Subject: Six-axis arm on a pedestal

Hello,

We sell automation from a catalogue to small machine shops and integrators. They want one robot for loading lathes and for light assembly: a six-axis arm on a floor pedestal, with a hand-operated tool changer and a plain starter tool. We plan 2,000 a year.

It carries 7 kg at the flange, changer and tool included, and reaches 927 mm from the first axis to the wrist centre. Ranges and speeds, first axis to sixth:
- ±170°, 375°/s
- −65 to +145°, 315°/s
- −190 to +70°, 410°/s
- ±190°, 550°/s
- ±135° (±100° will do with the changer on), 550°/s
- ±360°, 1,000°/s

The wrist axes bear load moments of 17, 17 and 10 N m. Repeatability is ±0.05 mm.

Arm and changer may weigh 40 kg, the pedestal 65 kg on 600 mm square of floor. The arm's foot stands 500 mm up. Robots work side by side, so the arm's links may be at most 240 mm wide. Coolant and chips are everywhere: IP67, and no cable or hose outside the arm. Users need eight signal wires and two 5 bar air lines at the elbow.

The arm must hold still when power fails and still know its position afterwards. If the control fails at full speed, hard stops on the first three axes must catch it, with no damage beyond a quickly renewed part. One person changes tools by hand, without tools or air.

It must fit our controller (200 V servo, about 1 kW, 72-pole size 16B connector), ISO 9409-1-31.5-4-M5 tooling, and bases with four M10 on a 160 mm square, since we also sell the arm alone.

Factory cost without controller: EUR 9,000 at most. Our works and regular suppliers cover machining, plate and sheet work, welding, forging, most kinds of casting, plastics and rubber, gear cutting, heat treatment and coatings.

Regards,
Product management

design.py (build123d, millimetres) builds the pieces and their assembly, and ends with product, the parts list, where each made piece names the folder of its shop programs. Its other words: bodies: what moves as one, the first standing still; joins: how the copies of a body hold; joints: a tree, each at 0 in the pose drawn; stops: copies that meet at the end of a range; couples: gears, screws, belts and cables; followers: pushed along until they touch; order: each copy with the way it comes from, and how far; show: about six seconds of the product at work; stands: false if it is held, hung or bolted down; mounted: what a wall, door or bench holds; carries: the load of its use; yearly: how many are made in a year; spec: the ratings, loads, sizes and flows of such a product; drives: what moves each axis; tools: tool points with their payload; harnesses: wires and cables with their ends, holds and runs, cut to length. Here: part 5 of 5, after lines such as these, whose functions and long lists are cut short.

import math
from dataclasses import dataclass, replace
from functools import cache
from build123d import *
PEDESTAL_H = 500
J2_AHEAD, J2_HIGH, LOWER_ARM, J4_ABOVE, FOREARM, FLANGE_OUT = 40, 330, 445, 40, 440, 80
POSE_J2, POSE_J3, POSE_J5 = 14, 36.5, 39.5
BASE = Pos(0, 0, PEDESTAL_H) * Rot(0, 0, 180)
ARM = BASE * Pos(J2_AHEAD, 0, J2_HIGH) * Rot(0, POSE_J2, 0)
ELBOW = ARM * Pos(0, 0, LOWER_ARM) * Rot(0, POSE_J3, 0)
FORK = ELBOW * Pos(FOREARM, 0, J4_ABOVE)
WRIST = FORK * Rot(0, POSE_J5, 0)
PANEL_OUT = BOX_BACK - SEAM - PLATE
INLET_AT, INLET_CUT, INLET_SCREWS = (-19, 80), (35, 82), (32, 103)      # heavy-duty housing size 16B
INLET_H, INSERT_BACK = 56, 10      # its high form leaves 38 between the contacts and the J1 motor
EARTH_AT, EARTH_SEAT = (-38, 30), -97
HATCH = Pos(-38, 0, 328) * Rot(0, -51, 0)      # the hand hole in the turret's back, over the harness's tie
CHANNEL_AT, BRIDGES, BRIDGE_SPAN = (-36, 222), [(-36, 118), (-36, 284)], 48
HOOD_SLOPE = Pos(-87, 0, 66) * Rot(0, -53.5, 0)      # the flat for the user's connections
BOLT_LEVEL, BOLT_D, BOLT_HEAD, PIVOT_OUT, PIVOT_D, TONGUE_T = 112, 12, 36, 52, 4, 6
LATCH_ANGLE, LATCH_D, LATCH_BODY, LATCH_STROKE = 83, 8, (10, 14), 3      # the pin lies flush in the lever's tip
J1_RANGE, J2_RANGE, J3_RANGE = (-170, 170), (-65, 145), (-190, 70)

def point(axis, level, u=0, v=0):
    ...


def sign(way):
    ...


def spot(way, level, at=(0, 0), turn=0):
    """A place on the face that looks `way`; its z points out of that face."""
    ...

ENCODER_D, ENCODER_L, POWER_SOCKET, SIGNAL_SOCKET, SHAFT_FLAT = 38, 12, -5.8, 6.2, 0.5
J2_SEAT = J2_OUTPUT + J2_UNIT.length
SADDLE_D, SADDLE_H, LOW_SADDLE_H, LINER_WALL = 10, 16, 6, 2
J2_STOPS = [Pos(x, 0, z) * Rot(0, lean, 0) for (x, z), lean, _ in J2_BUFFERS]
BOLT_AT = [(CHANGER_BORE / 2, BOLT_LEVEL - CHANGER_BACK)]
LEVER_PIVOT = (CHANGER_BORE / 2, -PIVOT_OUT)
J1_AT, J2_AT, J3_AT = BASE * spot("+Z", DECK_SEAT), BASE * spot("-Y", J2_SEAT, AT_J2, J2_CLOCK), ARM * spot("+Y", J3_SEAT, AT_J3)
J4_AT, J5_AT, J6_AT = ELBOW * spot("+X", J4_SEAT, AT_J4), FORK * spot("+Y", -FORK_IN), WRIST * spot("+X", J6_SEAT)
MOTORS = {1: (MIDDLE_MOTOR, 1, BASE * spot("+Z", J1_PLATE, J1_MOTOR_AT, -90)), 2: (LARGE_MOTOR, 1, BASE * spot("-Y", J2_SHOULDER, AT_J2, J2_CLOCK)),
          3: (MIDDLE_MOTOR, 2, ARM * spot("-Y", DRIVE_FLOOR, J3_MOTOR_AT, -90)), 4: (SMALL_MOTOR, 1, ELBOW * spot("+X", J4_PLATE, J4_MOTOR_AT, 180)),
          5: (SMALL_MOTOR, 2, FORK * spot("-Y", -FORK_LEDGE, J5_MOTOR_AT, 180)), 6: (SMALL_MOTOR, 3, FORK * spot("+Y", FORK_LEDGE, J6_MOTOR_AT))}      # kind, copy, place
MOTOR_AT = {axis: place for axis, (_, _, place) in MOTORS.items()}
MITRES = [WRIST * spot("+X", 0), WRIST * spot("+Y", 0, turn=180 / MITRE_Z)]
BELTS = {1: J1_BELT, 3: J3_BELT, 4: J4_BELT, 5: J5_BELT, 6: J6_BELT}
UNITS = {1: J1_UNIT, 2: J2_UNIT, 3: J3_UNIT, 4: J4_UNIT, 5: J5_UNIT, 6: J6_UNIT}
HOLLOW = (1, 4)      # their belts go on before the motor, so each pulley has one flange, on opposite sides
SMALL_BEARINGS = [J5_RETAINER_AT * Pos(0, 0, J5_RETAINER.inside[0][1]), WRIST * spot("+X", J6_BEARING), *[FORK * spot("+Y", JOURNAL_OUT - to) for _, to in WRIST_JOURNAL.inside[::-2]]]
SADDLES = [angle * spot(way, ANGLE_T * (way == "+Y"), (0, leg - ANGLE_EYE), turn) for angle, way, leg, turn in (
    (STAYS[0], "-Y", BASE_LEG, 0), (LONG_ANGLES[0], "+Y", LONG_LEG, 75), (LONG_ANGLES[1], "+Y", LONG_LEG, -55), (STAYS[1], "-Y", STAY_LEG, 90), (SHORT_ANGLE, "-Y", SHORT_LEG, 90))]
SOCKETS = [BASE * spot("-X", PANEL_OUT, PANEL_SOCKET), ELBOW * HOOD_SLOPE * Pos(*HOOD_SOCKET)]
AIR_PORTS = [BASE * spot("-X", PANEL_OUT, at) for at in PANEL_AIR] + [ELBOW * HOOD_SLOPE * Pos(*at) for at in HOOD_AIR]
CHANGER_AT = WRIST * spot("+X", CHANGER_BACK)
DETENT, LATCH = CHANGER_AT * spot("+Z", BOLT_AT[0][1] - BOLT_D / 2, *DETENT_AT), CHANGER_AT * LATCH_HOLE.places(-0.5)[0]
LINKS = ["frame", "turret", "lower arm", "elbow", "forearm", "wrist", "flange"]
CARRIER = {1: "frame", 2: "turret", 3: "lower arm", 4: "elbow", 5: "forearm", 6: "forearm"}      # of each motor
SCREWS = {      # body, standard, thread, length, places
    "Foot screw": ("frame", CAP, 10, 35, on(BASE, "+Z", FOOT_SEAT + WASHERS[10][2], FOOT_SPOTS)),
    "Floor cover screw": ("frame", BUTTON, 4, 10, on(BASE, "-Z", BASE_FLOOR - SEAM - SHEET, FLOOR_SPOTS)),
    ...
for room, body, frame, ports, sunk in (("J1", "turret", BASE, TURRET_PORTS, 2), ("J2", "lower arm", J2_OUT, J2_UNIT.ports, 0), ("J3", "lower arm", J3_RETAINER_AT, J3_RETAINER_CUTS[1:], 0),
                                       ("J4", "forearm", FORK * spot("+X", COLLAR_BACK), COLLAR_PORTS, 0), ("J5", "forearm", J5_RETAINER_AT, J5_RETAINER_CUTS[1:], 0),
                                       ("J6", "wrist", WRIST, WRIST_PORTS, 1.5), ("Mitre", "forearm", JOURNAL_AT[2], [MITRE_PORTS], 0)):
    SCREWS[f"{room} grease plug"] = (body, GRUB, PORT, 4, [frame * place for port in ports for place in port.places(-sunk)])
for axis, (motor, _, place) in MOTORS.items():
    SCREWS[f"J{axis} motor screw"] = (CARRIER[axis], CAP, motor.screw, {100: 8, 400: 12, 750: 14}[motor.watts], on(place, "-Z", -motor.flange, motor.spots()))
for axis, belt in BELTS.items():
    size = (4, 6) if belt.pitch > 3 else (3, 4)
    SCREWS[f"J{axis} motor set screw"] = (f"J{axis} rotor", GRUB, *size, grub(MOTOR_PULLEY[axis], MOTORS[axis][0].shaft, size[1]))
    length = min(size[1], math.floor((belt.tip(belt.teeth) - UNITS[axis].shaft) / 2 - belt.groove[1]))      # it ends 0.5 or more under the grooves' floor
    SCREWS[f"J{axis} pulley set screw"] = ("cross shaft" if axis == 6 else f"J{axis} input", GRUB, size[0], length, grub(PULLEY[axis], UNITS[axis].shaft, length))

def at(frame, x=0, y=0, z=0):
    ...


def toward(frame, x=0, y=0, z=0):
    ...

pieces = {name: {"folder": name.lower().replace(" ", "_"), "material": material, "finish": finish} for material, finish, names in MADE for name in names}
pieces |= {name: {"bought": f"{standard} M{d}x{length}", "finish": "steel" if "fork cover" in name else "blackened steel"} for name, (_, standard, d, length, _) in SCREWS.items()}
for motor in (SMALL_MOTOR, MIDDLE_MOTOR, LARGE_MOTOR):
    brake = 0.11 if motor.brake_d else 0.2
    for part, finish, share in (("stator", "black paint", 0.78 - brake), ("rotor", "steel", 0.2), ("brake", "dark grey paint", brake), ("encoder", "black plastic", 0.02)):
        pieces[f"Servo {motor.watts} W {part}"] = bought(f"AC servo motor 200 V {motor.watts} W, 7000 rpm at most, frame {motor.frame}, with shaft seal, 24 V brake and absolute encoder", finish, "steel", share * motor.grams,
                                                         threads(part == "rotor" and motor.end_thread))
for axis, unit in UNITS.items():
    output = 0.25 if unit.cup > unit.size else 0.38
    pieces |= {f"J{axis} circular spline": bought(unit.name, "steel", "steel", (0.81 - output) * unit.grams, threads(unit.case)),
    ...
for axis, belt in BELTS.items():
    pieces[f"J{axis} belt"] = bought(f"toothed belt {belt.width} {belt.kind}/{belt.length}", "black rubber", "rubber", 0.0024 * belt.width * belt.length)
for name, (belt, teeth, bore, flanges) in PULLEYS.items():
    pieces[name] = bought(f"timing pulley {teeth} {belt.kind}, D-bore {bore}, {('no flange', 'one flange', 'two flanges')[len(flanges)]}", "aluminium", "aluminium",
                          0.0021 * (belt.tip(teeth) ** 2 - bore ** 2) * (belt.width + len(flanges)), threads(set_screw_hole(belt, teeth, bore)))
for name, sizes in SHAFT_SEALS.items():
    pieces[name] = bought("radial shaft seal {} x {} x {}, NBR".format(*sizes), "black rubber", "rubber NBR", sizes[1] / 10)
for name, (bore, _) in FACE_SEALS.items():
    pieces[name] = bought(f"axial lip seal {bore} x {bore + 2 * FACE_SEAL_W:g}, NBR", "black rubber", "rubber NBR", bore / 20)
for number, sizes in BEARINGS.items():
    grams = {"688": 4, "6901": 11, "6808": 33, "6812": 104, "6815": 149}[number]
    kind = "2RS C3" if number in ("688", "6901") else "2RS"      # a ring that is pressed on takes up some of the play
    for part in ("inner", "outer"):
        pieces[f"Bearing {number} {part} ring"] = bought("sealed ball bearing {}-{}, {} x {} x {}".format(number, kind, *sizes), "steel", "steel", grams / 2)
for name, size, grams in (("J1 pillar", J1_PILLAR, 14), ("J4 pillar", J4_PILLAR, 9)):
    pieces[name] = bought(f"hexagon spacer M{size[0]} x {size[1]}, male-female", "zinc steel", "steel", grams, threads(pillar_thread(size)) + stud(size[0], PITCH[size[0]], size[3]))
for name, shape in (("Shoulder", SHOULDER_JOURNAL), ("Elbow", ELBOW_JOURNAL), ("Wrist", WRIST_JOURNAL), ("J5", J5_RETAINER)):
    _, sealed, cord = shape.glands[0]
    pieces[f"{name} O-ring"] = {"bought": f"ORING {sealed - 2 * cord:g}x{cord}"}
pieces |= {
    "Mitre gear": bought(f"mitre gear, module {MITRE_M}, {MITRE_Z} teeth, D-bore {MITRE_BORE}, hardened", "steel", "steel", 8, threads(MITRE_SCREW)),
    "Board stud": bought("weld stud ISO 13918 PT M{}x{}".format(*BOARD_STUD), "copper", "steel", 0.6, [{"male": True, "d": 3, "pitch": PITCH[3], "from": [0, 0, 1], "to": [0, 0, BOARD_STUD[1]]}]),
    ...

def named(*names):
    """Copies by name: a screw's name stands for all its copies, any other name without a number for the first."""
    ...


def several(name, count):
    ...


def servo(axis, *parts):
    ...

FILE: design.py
def reducer(axis):
    """A unit as it goes in; the wave generator of a cup unit comes with its shaft."""
    parts = named(*[f"J{axis} {part}" for part in ("circular spline", "flexspline", "crossed rollers", "lip seal")])
    if axis in HOLLOW:
        return parts + named(f"J{axis} wave generator") + several(f"J{axis} input bearing", 2) + several(f"J{axis} input seal", 2)
    return parts + named(f"J{axis} pilot bearing") * bool(UNITS[axis].pilot_bearing)


def bearing(number, copy=1):
    return [f"Bearing {number} {part} ring-{copy}" for part in ("inner", "outer")]


DRIVER = {axis: f"J{axis} motor pulley-1" for axis in BELTS}
bodies = {
    "frame": named("Floor plate", "Base"),
    "turret": named("Turret", "J1 cable sleeve", "Long harness angle-1", "J2 motor adapter", "Shoulder journal", "Shoulder O-ring", "Turret cover", "Turret gasket"),
    "lower arm": named("Lower arm", "Support cheek", "Left arm cover", "Right arm cover", *several("Arm gasket", 2), "J3 motor plate", *several("Harness bridge", 2), *several("Cheek dowel", 2),
                       *several("Stop pad", 2), *several("J3 stop pin", 2), *several("J3 buffer", 2), *several("J2 output washer", 8), "J3 bearing retainer", "J3 shaft seal",
                       "Shoulder face seal", "Elbow face seal"),
    "elbow": named("Elbow housing", "Elbow journal", "Elbow O-ring", "Elbow liner", "Elbow lid", "Lid gasket", "Elbow hood", "Hood gasket", "J4 motor plate", *several("J4 pillar", 4),
                   "Long harness angle-2", "Harness stay-1", "User socket-2", "Air port-3", "Air port-4", *several("J3 output washer", 8)),
    "forearm": named("Fork", "Forearm collar", "Forearm neck", "J4 cable sleeve", "Short harness angle-1", "Label plate", *several("Fork cover", 2), *several("Fork gasket", 2),
                     *several("Wrist motor plate", 2), "J5 bearing retainer", "J5 shaft seal", "J5 O-ring-2", "Wrist journal", "Wrist O-ring", "Cross shaft seal"),
    "wrist": named("Wrist body", "Wrist seal"),
    "flange": named("Flange", "Flange dowel", "Changer adapter", "Changer body", "Index pin", "Bolt stop pin", "Catch body", "Latch body"),
    "bolt": named("Cross bolt"), "lever": named("Lever", "Lever pin"), "catch": named("Catch ball"), "latch": named("Latch pin"),
    "tool": named("Changer tool half", "Draw ring", *several("Disc spring", 2), "Spring cap", "Tool plate", "Tool piece"),
    "J1 input": named("J1 pulley"), "J3 input": named("J3 pulley", "J3 input shaft", "J3 clip"), "J4 input": named("J4 pulley"), "J5 input": named("J5 pulley", "J5 input shaft", "J5 clip"),
    "J6 input": named("J6 input shaft", "J6 clip", "Mitre gear-1"), "cross shaft": named("Cross shaft", "Mitre gear-2", "J6 pulley")}
for axis, unit in UNITS.items():
    (case, output, rollers, seal, *_), generator = reducer(axis), f"J{axis} wave generator-1"
    bodies[f"J{axis} rotor"] = servo(axis, "rotor") + [DRIVER.get(axis, generator)]
    bodies[CARRIER[axis]] += servo(axis, "stator", "brake", "encoder") + named(f"J{axis} belt") * (axis in BELTS)
    bodies[LINKS[axis - 1]] += named(case, rollers, f"J{axis} O-ring")
    bodies[LINKS[axis]] += [output] + named(f"J{axis} pilot bearing") * bool(unit.pilot_bearing)
    bodies[LINKS[axis if unit.bore else axis - 1]].append(seal)
    for k in (1, 2) * (axis in HOLLOW):
        bodies[LINKS[axis + k - 2]] += [f"J{axis} input bearing-{k}", f"J{axis} input seal-{k}"]
    if axis in BELTS:
        bodies[f"J{axis} input"].append(generator)
for name, (body, *_) in SCREWS.items():
    if body:
        bodies[body] += named(name)
SADDLE_COPIES = several("Tie saddle", 4) + named("Low tie saddle")
for body, *pair in zip(("frame", "turret", "elbow", "elbow", "forearm"), SADDLE_COPIES, named("Saddle screw")):
    bodies[body] += pair

BORNE = [(bearing("688", 1), "J5 input shaft-1", "J5 bearing retainer-1"), (bearing("688", 2), "J6 input shaft-1", "Wrist body-1"), (bearing("688", 3), "Cross shaft-1", "Wrist journal-1"),
         (bearing("688", 4), "Cross shaft-1", "Wrist journal-1"), (bearing("6901"), "J3 input shaft-1", "J3 bearing retainer-1"), (bearing("6808"), "Wrist journal-1", "Wrist body-1"),
         (bearing("6812"), "Elbow journal-1", "Support cheek-1"), (bearing("6815"), "Shoulder journal-1", "Support cheek-1")]      # rings, shaft, housing
# Every screw takes thread locker, which also seals threads that pass through a wall; the metal faces between castings, collar and reducers
# take liquid gasket; the mitre gears and the changer's cross bolt, draw ring and post take grease. None of the three is drawn
joins = [["Column shell-1", "Column shell-2", "weld"], *[[shell, plate, "weld"] for shell in several("Column shell", 2) for plate in named("Floor plate", "Top plate")],      # MAG, ground flush
         ["Shoulder journal-1", "Turret-1", "press"], ["Elbow journal-1", "Elbow housing-1", "press"], ["Label plate-1", "Fork-1", "glue"],
         ["J3 shaft seal-1", "J3 bearing retainer-1", "press"], ["J5 shaft seal-1", "J5 bearing retainer-1", "press"], ["Cross shaft seal-1", "Wrist journal-1", "press"],
         ["Shoulder face seal-1", "Support cheek-1", "press"], ["Elbow face seal-1", "Support cheek-1", "press"], ["Wrist seal-1", "Wrist body-1", "press"],
         *[[f"J{axis} clip-1", f"J{axis} input shaft-1", "snap"] for axis in (3, 5, 6)],
         *[[post, "Connector plate-1", "weld"] for post in several("Board stud", 2)], ["Elbow liner-1", "Elbow journal-1", "press"],
         *[[f"J{axis} wave generator-1", f"J{axis} input shaft-1", "press"] for axis in (3, 5, 6)],
         ["Mitre gear-1", "J6 input shaft-1", "glue"], ["Mitre gear-2", "Cross shaft-1", "glue"],      # retaining compound fills the play of their D-bores
         *[[pin, "Top plate-1", "press"] for pin in named("Foot dowel", "Diamond pin")], *[[pin, "Lower arm-1", "press"] for pin in several("Cheek dowel", 2) + several("J3 stop pin", 2)],
         *[[f"J3 buffer-{k}", f"J3 stop pin-{k}", "glue"] for k in (1, 2)],
         ["Bolt stop pin-1", "Changer body-1", "press"], ["Latch body-1", "Changer body-1", "press"],
         ["Flange dowel-1", "Changer adapter-1", "press"], ["Index pin-1", "Changer body-1", "press"], ["Lever pin-1", "Lever-1", "press"]]
for rings, *seats in BORNE:
    for copy, seat in zip(rings, seats):
        next(members for members in bodies.values() if seat in members).append(copy)
        if "outer" in copy or "shaft" in seat:      # outer rings are set in retaining compound; the journals float in their bearings
            joins.append([copy, seat, "glue" if "outer" in copy else "press"])


def hinge(name, parent, child, place, **more):
    """A hinge about the z of its place."""
    return {"name": name, "type": "hinge", "on": parent, "moves": child, "at": at(place), "axis": toward(place, z=1), **more}


# The bare arm's ranges. The changer's rim would meet the fork at 125 degrees of J5, so the tool's entry holds a range of its own, which the controller keeps.
J5_REACH, J5_WITH_CHANGER = 135, 120
AXES = {1: (J1_AT, *J1_RANGE), 2: (ARM * spot("+Y", J2_SEAT), *[limit - POSE_J2 for limit in J2_RANGE]), 3: (J3_AT, *[limit - POSE_J3 for limit in J3_RANGE]),
        4: (J4_AT, -190, 190), 5: (J5_AT, -J5_REACH - POSE_J5, J5_REACH - POSE_J5), 6: (J6_AT, -360, 360)}
UNLATCHED, BOLT_OPEN = {"latch": -LATCH_STROKE}, 180
LEVER_OPEN = UNLATCHED | {"lever": 120}
joints = [hinge(f"J{axis}", LINKS[axis - 1], LINKS[axis], place, range=[low, high]) for axis, (place, low, high) in AXES.items()]
joints += [hinge(f"J{axis} input", LINKS[axis - 1], f"J{axis} input", AXES[axis][0]) for axis in BELTS]
joints += [hinge(f"J{axis} rotor", CARRIER[axis], f"J{axis} rotor", place) for axis, place in MOTOR_AT.items()]
joints += [
    hinge("cross shaft", "wrist", "cross shaft", SMALL_BEARINGS[2]),
    hinge("bolt", "flange", "bolt", CHANGER_AT * spot("-Y", 0, BOLT_AT[0]), range=[0, BOLT_OPEN], after=LEVER_OPEN, holds_by=["Catch ball-1", "Cross bolt-1"]),
    hinge("lever", "bolt", "lever", WRIST * spot("-X", BOLT_LEVEL, LEVER_PIVOT), range=[0, 211], after=UNLATCHED, holds_by=["Latch pin-1", "Lever-1"]),
    hinge("catch", "flange", "catch", DETENT, range=[-0.9, 0]) | {"type": "slide"},
    hinge("latch", "flange", "latch", LATCH, range=[-LATCH_STROKE, 0]) | {"type": "slide"},
    hinge("tool", "flange", "tool", CHANGER_AT, range=[0, 40], comes_out=True, after=LEVER_OPEN | {"bolt": BOLT_OPEN}, holds_by=["Cross bolt-1", "Draw ring-1"]) | {"type": "slide"}]      # the bolt locks it; unlocked, the fitter takes it off

# The flexspline turns against the wave generator; J2's rotor points the other way than its joint.
couples = [{"follows": "J2 rotor" if axis == 2 else f"J{axis} input", "drive": f"J{axis}", "ratio": unit.ratio if axis == 2 else -unit.ratio,
            "between": [f"J{axis} wave generator-1", f"J{axis} flexspline-1"], "unit": True} for axis, unit in UNITS.items()]
couples.append({"follows": "cross shaft", "drive": "J6 input", "ratio": -1, "between": ["Mitre gear-2", "Mitre gear-1"]})
couples += [{"follows": f"J{axis} rotor", "drive": "cross shaft" if axis == 6 else f"J{axis} input", "between": [DRIVER[axis], f"J{axis} pulley-1"], "belt": f"J{axis} belt-1"} for axis in BELTS]

# N m: the motor's (0.32, 1.27 or 2.39; three times that at peak) by the whole ratio (80, 80, 80, 75, 75, 40.5) at 80%, or the reducer's limit if lower.
# The reducers bear, lasting / at start and stop: 99 / 281, 153 / 395, 82 / 178, 33 / 73, 24 / 39 and 12 / 16.
# At top speed their inputs run at 3125, 4200, 5470, 4580, 4580 and 5000 rpm; in grease they bear 4800, 4800, 5600, 6500, 6500 and 7300. No motor passes 6880.
RATINGS = {1: (80, 230, 375), 2: (152, 395, 315), 3: (80, 175, 410), 4: (19, 57, 550), 5: (19, 39, 550), 6: (10.3, 16, 1000)}

drives = [{"joint": f"J{axis}", "by": servo(axis, "stator", "rotor"), "rated": rated, "peak": peak, "speed": speed, "brake": True, **({"with": "J5"} if axis == 6 else {})}
          for axis, (rated, peak, speed) in RATINGS.items()]


# ------------------------------------------------------------------ order of assembly
def first(*names):
    return {"put": [n for name in names for n in ([name] if name[0] == "@" else named(name))]}


def put(frame, way, travel, *steps):
    """Steps that come one after another from the same side; a list goes in as one."""
    return [first(*([step] if isinstance(step, str) else step)) | {"from": toward(frame, *point(way, sign(way))), "travel": travel} for step in steps]


def plugs(name):
    """Screws that each go in along their own axis."""
    return [step for copy, place in zip(named(name), SCREWS[name][4]) for step in put(place, "+Z", 15, copy)]


def group(name, *steps):
    return {"group": name, "steps": list(steps)}


def motor_group(axis, plate, *more):
    """A motor with its plate and pulley, built on the bench."""
    place = MOTOR_AT[axis]
    return group(f"J{axis} motor", first(*servo(axis)), *put(place, "+Z", 30, plate), *put(place, "-Z", 110, f"J{axis} motor screw"),
                 *put(place, "+Z", 25, DRIVER[axis]), *put(place, "+X", 25, f"J{axis} motor set screw"), *more)


def unit_steps(axis, place):
    return [first(*reducer(axis)), *put(place, "-Z", 40, f"J{axis} O-ring")]


def belt_step(axis):
    """An endless belt on an open side: hooked over the motor's pulley, then slipped over the unflanged one while the motor is slack in its slots."""
    return {"put": [f"J{axis} belt-1"], "in_place": "wound"}


def generator_steps(axis, place):
    return [*put(place, "+Z", 40, f"J{axis} wave generator"), *put(place, "-X", 40, f"J{axis} clip")]


def shaft_group(axis, place, rings, *seals):
    """An input shaft in its retainer, with all that it carries; it goes in and comes out as one."""
    return group(f"J{axis} shaft", first(f"J{axis} input shaft"), *put(place, "-Z", 35, rings, f"J{axis} bearing retainer", f"J{axis} grease plug", f"J{axis} pulley"),
                 *put(place, "+X", 25, f"J{axis} pulley set screw"), *put(place, "+Z", 45, f"J{axis} shaft seal", *seals), *generator_steps(axis, place))


def saddle_steps(k):
    return [*put(SADDLES[k], "+Z", 15, SADDLE_COPIES[k]), *put(SADDLES[k], "-Z", 15, f"Saddle screw-{k + 1}")]


order = [
    first("Floor plate"), *put(BASE, "+Z", 30, "Column shell-1"), *put(Rot(0, 0, -45), "+Y", 150, "Column shell-2"), *put(BASE, "+Z", 30, "Top plate", ["Foot dowel", "Diamond pin"]),
    *put(BASE, "+Z", PEDESTAL_H + 100, several("Floor anchor", 4), several("Anchor washer", 4), several("Anchor nut", 4)),
    *[group(f"{name} bracket", first(angle), *saddle_steps(k))
      for name, angle, k in (("base", "Base harness stay-1", 0), ("elbow", "Long harness angle-2", 2), ("bore", "Harness stay-1", 3), ("neck", "Short harness angle-1", 4))],
    # wrist
    group("J6 shaft", first("J6 input shaft"), *put(WRIST, "-X", 25, bearing("688", 2)), *generator_steps(6, J6_AT)),
    group("J6 unit", *unit_steps(6, J6_AT)),
    group("wrist", first("Wrist body"), *put(WRIST, "-Y", 30, reducer(5)), *put(WRIST, "+Y", 60, "J5 output screw", "Mitre gear-1"), *put(WRIST, "+X", 60, "@J6 shaft"),
          *put(WRIST, "+Y", 45, "Nose gear set screw"), *put(WRIST, "+X", 40, "@J6 unit", "J6 case screw", "Flange", "Flange screw"),
          *plugs("J6 grease plug"), *put(WRIST, "+Y", 20, bearing("6808"), "Wrist seal")),
    group("cross shaft", first("Wrist journal"), *put(WRIST, "-Y", 40, bearing("688", 3), "Cross shaft", "Mitre gear-2", "Wrist O-ring"), *put(WRIST, "+Y", 20, "Cross shaft seal", bearing("688", 4), "Mitre grease plug", "J6 pulley"),
          *put(MITRES[1], "+X", 30, "Cross gear set screw", "J6 pulley set screw")),
    # forearm
    shaft_group(5, J5_AT, bearing("688", 1), *several("J5 O-ring", 2)),
    motor_group(5, "Wrist motor plate-1"), motor_group(6, "Wrist motor plate-2"),
    group("J4 unit", *unit_steps(4, J4_AT), *put(ELBOW, "+X", 65, "J4 cable sleeve", "J4 sleeve screw"), *put(ELBOW, "-X", 15, "J4 pulley"), *put(ELBOW, "+Y", 20, "J4 pulley set screw")),
    # The wrist slides between the tines with 0.5 to spare and no seal standing out; journal and retainer then come in along J5.
    group("forearm", first("Fork"), *put(FORK, "-X", 45, "@neck bracket", "Fork angle screw"), *put(FORK, "+X", 90, "@wrist"), *put(FORK, "+Y", 45, "@cross shaft", "Wrist journal screw"),
          *put(FORK, "-Y", 90, "@J5 shaft", "J5 case screw", "@J5 motor", "J5 plate screw"), belt_step(5), *put(FORK, "+Y", 90, "@J6 motor", "J6 plate screw"), belt_step(6),
          *put(FORK, "+Z", 10, "Label plate"), *put(FORK, "-X", 110, "Forearm neck", "Fork screw", "Forearm collar", "@J4 unit", "J4 output screw"),
          *plugs("J4 grease plug")),
    # elbow
    motor_group(4, "J4 motor plate"),
    group("elbow", first("Elbow housing"), *put(ELBOW, "+Y", 20, "Elbow journal", "Elbow O-ring"), *put(ELBOW, "+X", 50, "@forearm"), *put(ELBOW, "-X", 130, "J4 case screw", several("J4 pillar", 4), "J4 belt", "@J4 motor", "J4 plate screw")),
    # lower arm
    group("J3 unit", *unit_steps(3, J3_AT)),
    shaft_group(3, J3_AT, bearing("6901")),
    motor_group(3, "J3 motor plate"),
    group("lower arm", first("Lower arm"), *put(ARM, "+Y", 30, several("Cheek dowel", 2), several("J3 stop pin", 2), several("J3 buffer", 2), "@J3 unit"),
          *[step for copy, place in zip(several("Stop pad", 2), J2_STOPS) for step in put(ARM * place, "+Z", 25, copy)],
          *put(ARM, "-Y", 130, "Arm plug", "@J3 shaft", "J3 case screw", "@J3 motor", "J3 plate screw"), belt_step(3)),
    group("support cheek", first("Support cheek"), *put(ARM, "-Y", 20, "Shoulder face seal", "Elbow face seal"),
          *put(ARM, "+Y", 20, several("Harness bridge", 2), "Bridge screw")),
    # turret and base
    group("J1 unit", *unit_steps(1, J1_AT), *put(BASE, "+Z", 90, "J1 cable sleeve", "J1 sleeve screw", "Long harness angle-1", "Turret angle screw"), *saddle_steps(1),
          *put(BASE, "-Z", 20, "J1 pulley"), *put(BASE, "+X", 25, "J1 pulley set screw")),
    group("J2 motor", first(*servo(2)), *put(BASE, "-Y", 30, "J2 motor adapter"), *put(BASE, "+Y", 90, "J2 motor screw"), *put(BASE, "-Y", 30, "J2 wave generator", "J2 end screw")),
    group("J2 drive", *unit_steps(2, J2_AT), *plugs("J2 grease plug"), *put(BASE, "+Y", 30, "@J2 motor")),
    group("turret", first("Turret"), *put(BASE, "+Y", 20, "Shoulder journal", "Shoulder O-ring"), *put(BASE, "-Z", 110, "@J1 unit", "J1 output screw"),
          *plugs("J1 grease plug"), *put(BASE, "-Y", 140, "@J2 drive", "J2 case screw")),
    motor_group(1, "J1 motor plate", *put(BASE, "-Z", 80, "@base bracket", "Base angle screw")),
    group("connector plate", first("Connector plate"), *put(BASE, "+X", 30, several("Board stud", 2)), *put(BASE, "-X", 30, "Base inlet", "Inlet screw", ["User socket-1", "Air port-1", "Air port-2"]),
          *put(BASE, "+X", 30, several("Board standoff", 2), "Battery board", several("Board nut", 2))),
    group("hood", first("Elbow hood"), *put(ELBOW * HOOD_SLOPE, "+Z", 20, ["User socket-2", "Air port-3", "Air port-4"])),
    # the arm, from the base out; the harness goes in before the covers
    group("robot", first("Base"), *put(BASE, "+X", 20, "Base plug"), *put(BASE, "-X", 30, "Earth lock washer-1", "Earth screw-1"),
          *put(BASE, "+Z", 60, "Earth lock washer-2", "Earth screw-2", "J1 stop", "J1 stop screw", "@turret"), *put(BASE, "-Z", 200, "J1 case screw", several("J1 pillar", 4)),
          *[first(name) | {"path": [[0, 0, -drop], [-19, 0, 0], [0, 0, -170]]} for name, drop in (("J1 belt", 27), ("@J1 motor", 16))], *put(BASE, "-Z", 160, "J1 plate screw"),
          *put(BASE, "-Y", 170, "@lower arm", several("J2 output washer", 8), "J2 output screw"), *put(BASE, "+Y", 150, "@elbow", several("J3 output washer", 8), "J3 output screw"),
          *put(ELBOW, "-X", 110, "@elbow bracket", "@bore bracket", "Elbow angle screw"),
          # The cheek goes over its bearings with the compound wet, so that they set where the journals hold them, with no side load.
          *put(BASE, "+Y", 30, bearing("6815"), bearing("6812"), "Elbow liner", "@support cheek", "Cheek screw"), *put(BASE * HATCH, "+Z", 20, "Turret gasket", "Turret cover", "Turret cover screw"),
          *put(BASE, "-X", 40, "Connector gasket", "@connector plate", "Connector plate screw"), *put(BASE, "-Z", 20, "Floor gasket", "Floor cover", "Floor cover screw"),
          *put(BASE, "+Y", 30, "Arm gasket-1", "Left arm cover", "Left cover screw", "Fork gasket-1", "Fork cover-1", "Left fork cover screw"),
          *put(BASE, "-Y", 30, "Arm gasket-2", "Right arm cover", "Right cover screw", "Fork gasket-2", "Fork cover-2", "Right fork cover screw"),
          *put(ELBOW, "+Z", 20, "Lid gasket", "Elbow lid", "Lid screw"), *put(ELBOW, "-X", 70, "Hood gasket", "@hood", "Hood screw")),
    *put(BASE, "+Z", 220, "@robot", *several("Foot washer", 4), *named("Foot screw")),
    # tool changer
    group("tool", first("Changer tool half"), *put(WRIST, "-X", 40, "Draw ring", *several("Disc spring", 2), "Spring cap", "Spring screw"),
          *put(WRIST, "+X", 60, "Tool plate", "Tool plate screw", "Tool piece", "Tool screw")),
    group("adapter", first("Changer adapter"), *put(WRIST, "-X", 35, "Flange dowel")),
    group("changer", first("Changer body"), *put(WRIST, "+X", 20, "Index pin"), *put(LATCH, "+Z", 20, ["Latch body", "Latch pin"]), *put(WRIST, "+Z", 110, "Cross bolt"),
          *put(WRIST, "-X", 40, "Bolt stop pin", ["Catch body", "Catch ball"]),
          put(WRIST, "+Y", 60, "Lever")[0] | {"aside": {"Latch pin-1": [LATCH_STROKE * v for v in toward(LATCH, z=-1)]}}, *put(WRIST, "+X", 50, "Lever pin")),
    *put(WRIST, "+X", 45, "@adapter", "Adapter screw", "@changer", "Changer screw", "@tool")]      # the tool goes in with the bolt turned open

# ------------------------------------------------------------------ wiring
# The controller's cabinet is left out; every rail but the battery's comes from it through the base inlet, and its stop circuit cuts the first two.
#   200 V three-phase PWM, one amplifier an axis: J1 and J3 2.6 A (7.8 peak), J2 4.2 A (12.6), J4 to J6 0.9 A (2.7); U, V, W and earth to the motor's power socket
#   24 V, one brake output an axis, 0.3 A: two wires to the same socket; without it the brakes hold
#   5 V 0.15 A and a serial pair an axis, from the amplifier's encoder input: two wires and a screened pair to the encoder's socket
#   3.6 V, 25 uA an encoder, from the battery board: two wires to the same socket
#   user's lines, 30 V 0.5 A, and two air hoses, 5 bar: from the base's socket and ports to those on the elbow hood
#   earth: 2.5 mm2 from the inlet to a screw of its own in the base; each link behind a joint is earthed through its motor's frame, by AWG20
MOTOR_WIRE = {100: "AWG26", 400: "AWG22", 750: "AWG20"}
EARTH_WIRE = "AWG20"
DATA_PAIR = {"kind": "2x0.14 PTFE screened twisted-pair torsion robot cable", "d": 2.5}      # two cores of 0.85, a spiral screen of 0.15, a jacket of 0.25
DATA_CORES = [(3, "DATA+", "blue"), (4, "DATA-", "white")]      # the screens go to the inlet's frame; not listed
USER_COLOURS = ["white", "brown", "green", "yellow", "grey", "pink", "blue", "red"]


def end(copy, by, place, x=0, y=0, z=0, out=(0, 0, -1), **more):
    return {"on": copy, "by": by, "at": at(place, x, y, z), "out": toward(place, *out), "row": toward(place, y=1), **more}


def hold(frame, where, along, tie=None):
    return {"at": at(frame, *where), "along": toward(frame, *along), **({"tie": tie} if tie else {})}


def saddled(k, bundle, way=1):
    """A tie round a sleeved bundle of that diameter, on saddle k."""
    return hold(SADDLES[k], (0, 0, (SADDLE_H if k < 4 else LOW_SADDLE_H) + bundle / 2), (way, 0, 0), SADDLE_COPIES[k])


def lead(frame, *points):
    return [at(frame, *p) for p in points]


ends = {"inlet": end("Connector plate-1", "heavy-duty 72", BASE, PANEL_OUT - INSERT_BACK, *INLET_AT, out=(1, 0, 0), drawn="Base inlet-1", amps=10),
        "cell": {"board": "Battery board-1", "ref": "J1"},
        "earth": end("Earth screw-1", "ring M5", BASE, EARTH_SEAT, *EARTH_AT, out=(0, 0, 1)) | {"row": toward(BASE, -1)},
        **{f"user{k + 1}": end(f"User socket-{k + 1}", "DF11 2x4", place, z=-10) for k, place in enumerate(SOCKETS)},
        **{f"air{k + 1}": end(f"Air port-{k + 1}", "fitting", place, z=-12) for k, place in enumerate(AIR_PORTS)}}
wires = [["PE", "inlet.PE", "earth.1", "2.5 mm2 flex green-yellow"], *[[f"USER{k}", f"user1.{k}", f"user2.{k}", f"AWG26 PTFE flex {colour}", 0.5] for k, colour in enumerate(USER_COLOURS, 1)]]
leads = [{"kind": "PU air hose", "d": 4, "from": f"air{k}", "to": f"air{k + 2}"} for k in (1, 2)]
arm_harness = {"name": "Arm harness", "after": "Cheek screw-1", "ends": ends, "wires": wires, "cables": leads}
# Tied to the bare fork on the bench. Its tail, still without housings, is drawn through neck and J4 as these go on, and tied in the open elbow.
forearm_harness = {"name": "Forearm harness", "after": "Fork angle screw-1", "ends": {}, "wires": [], "cables": []}
for name, by, y in (("power", "Micro-Fit 2x6", -14), ("signal", "Micro-Fit 2x7", 14)):
    joint = {"by": by, "body": "elbow", "at": at(ELBOW, -96, y, -8), "row": toward(ELBOW, y=1)}
    ends[name] = joint | {"out": toward(ELBOW, z=-1), "mates": f"Forearm harness.{name}"}
    forearm_harness["ends"][name] = joint | {"out": toward(ELBOW, z=1), "mates": f"Arm harness.{name}", "fitted_in_place": True, "after": arm_harness["after"]}


def servo_wires(harness, axis, power, signal, battery):
    """One motor's wires between two ends; each way is (end, pins before its first, other end, pins before its first)."""
    def pins(way, k):
        return f"{way[0]}.{way[1] + k}", f"{way[2]}.{way[3] + k}"
    motor = MOTORS[axis][0]
    harness["wires"] += [[f"J{axis}_{net}", *pins(power, k), f"{EARTH_WIRE if net == 'PE' else MOTOR_WIRE[motor.watts]} PTFE flex 600 V {colour}", motor.amps * (net != "PE")]
                         for k, (net, colour) in enumerate((("U", "red"), ("V", "white"), ("W", "blue"), ("PE", "green-yellow")), 1)]
    harness["wires"] += [[f"J{axis}_BRAKE{pole}", *pins(power, k), "AWG26 PTFE flex 600 V black", 0.3] for k, pole in ((5, "+"), (6, "-"))]
    harness["wires"] += [[net, *pins(battery, k), f"AWG28 PTFE flex {colour}", 0.001] for k, net, colour in ((1, "BAT+", "orange"), (2, "GND", "grey"))]
    harness["wires"] += [[f"J{axis}_{net}", *pins(signal, k), f"AWG26 PTFE flex {colour}", 0.15] for k, net, colour in ((1, "5V", "red"), (2, "0V", "black"))]
    harness["cables"].append(DATA_PAIR | {"from": signal[0], "to": signal[2],
                                          "cores": [[f"J{axis}_{net}", str(signal[1] + k), str(signal[3] + k), colour, 0.01] for k, net, colour in DATA_CORES]})


for axis, place in MOTOR_AT.items():
    pin, power, signal = 10 * (axis - 1), f"m{axis}", f"e{axis}"
    harness, sources = arm_harness, [("inlet", pin), ("inlet", pin + 6), ("cell", 2 * axis - 2)]
    if CARRIER[axis] == "forearm":
        couplers = [(name, 6 * (axis - 5) + skip) for name, skip in (("power", 0), ("signal", 0), ("signal", 4))]
        servo_wires(harness, axis, *[source + coupler for source, coupler in zip(sources, couplers)])
        harness, sources = forearm_harness, couplers
    servo_wires(harness, axis, *[source + socket for source, socket in zip(sources, [(power, 0), (signal, 0), (signal, 4)])])
    for name, by, y in ((power, "Micro-Fit 2x3", POWER_SOCKET), (signal, "JST GH 6", SIGNAL_SOCKET)):
        harness["ends"][name] = end(*servo(axis, "encoder"), by, place, ENCODER_D / 2, y, ENCODER_L / 2 - MOTORS[axis][0].length, out=(1, 0, 0),
                                    keyed="numbered sleeve")

arm_harness["holds"] = {
    "base": saddled(0, 14),
    "turret": saddled(1, 14, -1),      # tied through the turret's hand hole
    "shoulder": hold(ARM, (BRIDGES[0][0], 92.3, BRIDGES[0][1] + 11), (0, 0, 1), "Harness bridge-1"),
    "arm": hold(ARM, (BRIDGES[1][0], 92, BRIDGES[1][1] - 11), (0, 0, 1), "Harness bridge-2"),
    "elbow": saddled(2, 12)}
arm_harness["runs"] = [
    {"via": ["inlet", 166, *lead(BASE, (-100, -19, 68), (-90, -17, 38), (-60, -8, 23)), "base"], "cover": "ties"},
    ["inlet", 85, *lead(BASE, (-104, -28, 76), (-99, -38, 58)), "earth"],
    ["base", 95, *lead(BASE, (-32, -10, 20), (-52, -42, 24), (-60, -48, 38)), "m1"], ["base", 105, *lead(BASE, (-32, -12, 18), (-42, -46, 22), (-48, -50, 40)), "e1"],
    ["cell", 128, *lead(BASE, (-78, 22, 40), (-58, 14, 22)), "base"],
    ["user1", 150, *lead(BASE, (-72, 40, 72), (-58, 38, 36), (-40, 10, 22)), "base"],
    ["air1", 142, *lead(BASE, (-74, 36, 48), (-56, 22, 26), (-34, 4, 21)), "base"],
    ["air2", 138, *lead(BASE, (-72, 32, 32), (-52, 16, 20), (-32, 3, 20)), "base"],
    # Through the joints the wires lie greased in a loose braid, on plastic sleeves and saddles, and are tied with the joint at the middle of its range.
    # They twist 500 degrees a metre in J1 and 680 in J4. J3 takes 50 degrees each way by bending and 80 by twist, 260 a metre over its free length.
    # Single wires bear 2500 and the data pairs 800.
    {"via": ["base", 340, *lead(BASE, (16, 0, 32), (22, 0, 65), (2, 0, 135), (0, 0, 200), (-4, -1, 240)), "turret"], "cover": "braid"},
    ["turret", 125, *lead(BASE, (-16, 24, 308), (-8, 44, 290), (8, 52, 284)), "m2"], ["turret", 140, *lead(BASE, (-16, 24, 308), (-6, 42, 284), (16, 52, 280)), "e2"],
    {"via": ["turret", 260, *lead(BASE, (-18, 22, 318), (0, 48, 326), (16, 68, 330)), *lead(ARM, (-20, 92, 25), (-32, 93, 75)), "shoulder"], "cover": "braid"},      # through the shoulder journal
    ["shoulder", 125, *lead(ARM, (-42, 78, 165), (-48, 40, 158)), "m3"], ["shoulder", 125, *lead(ARM, (-32, 78, 165), (-36, 40, 160)), "e3"],
    {"via": ["shoulder", 147, "arm"], "cover": "braid"},
    {"via": ["arm", 303, *lead(ARM, (-33, 92, 335), (-20, 93, 390), (0, 85, 432), (0, 58, LOWER_ARM)), *lead(ELBOW, (-6, 20, 0)), "elbow"], "cover": "braid"},      # through the elbow journal
    ["elbow", 115, *lead(ELBOW, (-52, -18, -16), (-74, -16, -42)), "power"], ["elbow", 120, *lead(ELBOW, (-52, -14, -18), (-74, 6, -42)), "signal"],
    ["elbow", 130, *lead(ELBOW, (-48, -14, 14), (-52, -26, 46), (-42, -44, 64)), "m4"], ["elbow", 125, *lead(ELBOW, (-48, -14, 14), (-50, -24, 42), (-40, -42, 58)), "e4"],
    ["elbow", 115, *lead(ELBOW, (-55, -20, 14), (-64, -22, 42)), "user2"],
    ["elbow", 145, *lead(ELBOW, (-62, -12, -12), (-78, 14, 0), (-62, 25, 36)), "air3"], ["elbow", 149, *lead(ELBOW, (-64, -12, -18), (-86, 14, -10), (-72, 25, 24)), "air4"]]
forearm_harness["holds"] = {"bore": saddled(3, 8, -1) | {"after": "Elbow angle screw-1"}, "neck": saddled(4, 8)}
forearm_harness["runs"] = [
    ["power", 60, *lead(ELBOW, (-92, -6, 34)), "bore"], ["signal", 60, *lead(ELBOW, (-92, 6, 34)), "bore"],
    {"via": ["bore", 280, *lead(ELBOW, (32, 0, J4_ABOVE), (95, 0, J4_ABOVE)), "neck"], "cover": "braid"},
    ["neck", 125, *lead(FORK, (-218, 0, 28), (-180, 8, 29), (-166, 20, 12)), "m5"], ["neck", 135, *lead(FORK, (-218, 4, 28), (-180, 12, 29), (-164, 20, 4)), "e5"],
    ["neck", 135, *lead(FORK, (-218, -4, 28), (-175, -10, 29), (-158, -20, 12)), "m6"], ["neck", 145, *lead(FORK, (-218, -8, 28), (-175, -14, 29), (-160, -20, 4)), "e6"]]
harnesses = [arm_harness, forearm_harness]

product = {
    "name": "Six-axis industrial robot, 7 kg, with manual tool changer, on a pedestal",
    "yearly": 2000,
    "pieces": pieces, "bodies": bodies, "joins": joins, "joints": joints, "couples": couples, "drives": drives,
    "stops": [{"joint": "bolt", "at": angle, "between": ["Cross bolt-1", "Bolt stop pin-1"]} for angle in (0, BOLT_OPEN)],
    "followers": [{"joint": "catch", "between": ["Catch ball-1", "Cross bolt-1"], "toward": 1}],
    "stands": False, "mounted": ["Floor plate-1", *several("Floor anchor", 4)],
    "tools": [{"on": "Flange-1", "at": at(WRIST, FLANGE_OUT), "payload_kg": 7,
               "limits": {"J5": [-J5_WITH_CHANGER - POSE_J5, J5_WITH_CHANGER - POSE_J5]}}],
    "harnesses": harnesses,
    "order": order,
    "show": [{"move": {"J2": 22, "J3": -8, "J5": -14}, "seconds": 1},
             {"move": {"J1": 35, "J2": -5, "J3": -30, "J5": 35, "J6": 90}, "seconds": 1},
             {"move": {"J1": 100, "J2": 30, "J3": -75, "J4": 90, "J5": 20, "J6": 200}, "seconds": 1.5},
             {"move": {"J1": -75, "J2": 10, "J3": -45, "J4": -100, "J5": 35, "J6": -180}, "seconds": 2},
             {"move": {"J1": 0, "J2": 0, "J3": 0, "J4": 0, "J5": 0, "J6": 0}, "seconds": 1.5}],
    "carries": [{"on": ["Tool plate-1"], "newtons": 70}],
    "spec": {"grams": 34000 + 57000 + 1800,
             "volts": 200, "watts": 1000, "ip": 67, "mates": [["Flange-1", "PCD 31.5"]],
             "loads": [{"joint": joint, "newton_metres": moment} for joint, moment in (("J4", 17), ("J5", 17), ("J6", 10))],
             "flows": [{"of": "air", "bar": 5, "in": at(AIR_PORTS[k], z=3), "out": at(AIR_PORTS[k + 2], z=3), "bore": 2.5} for k in (0, 1)]}}
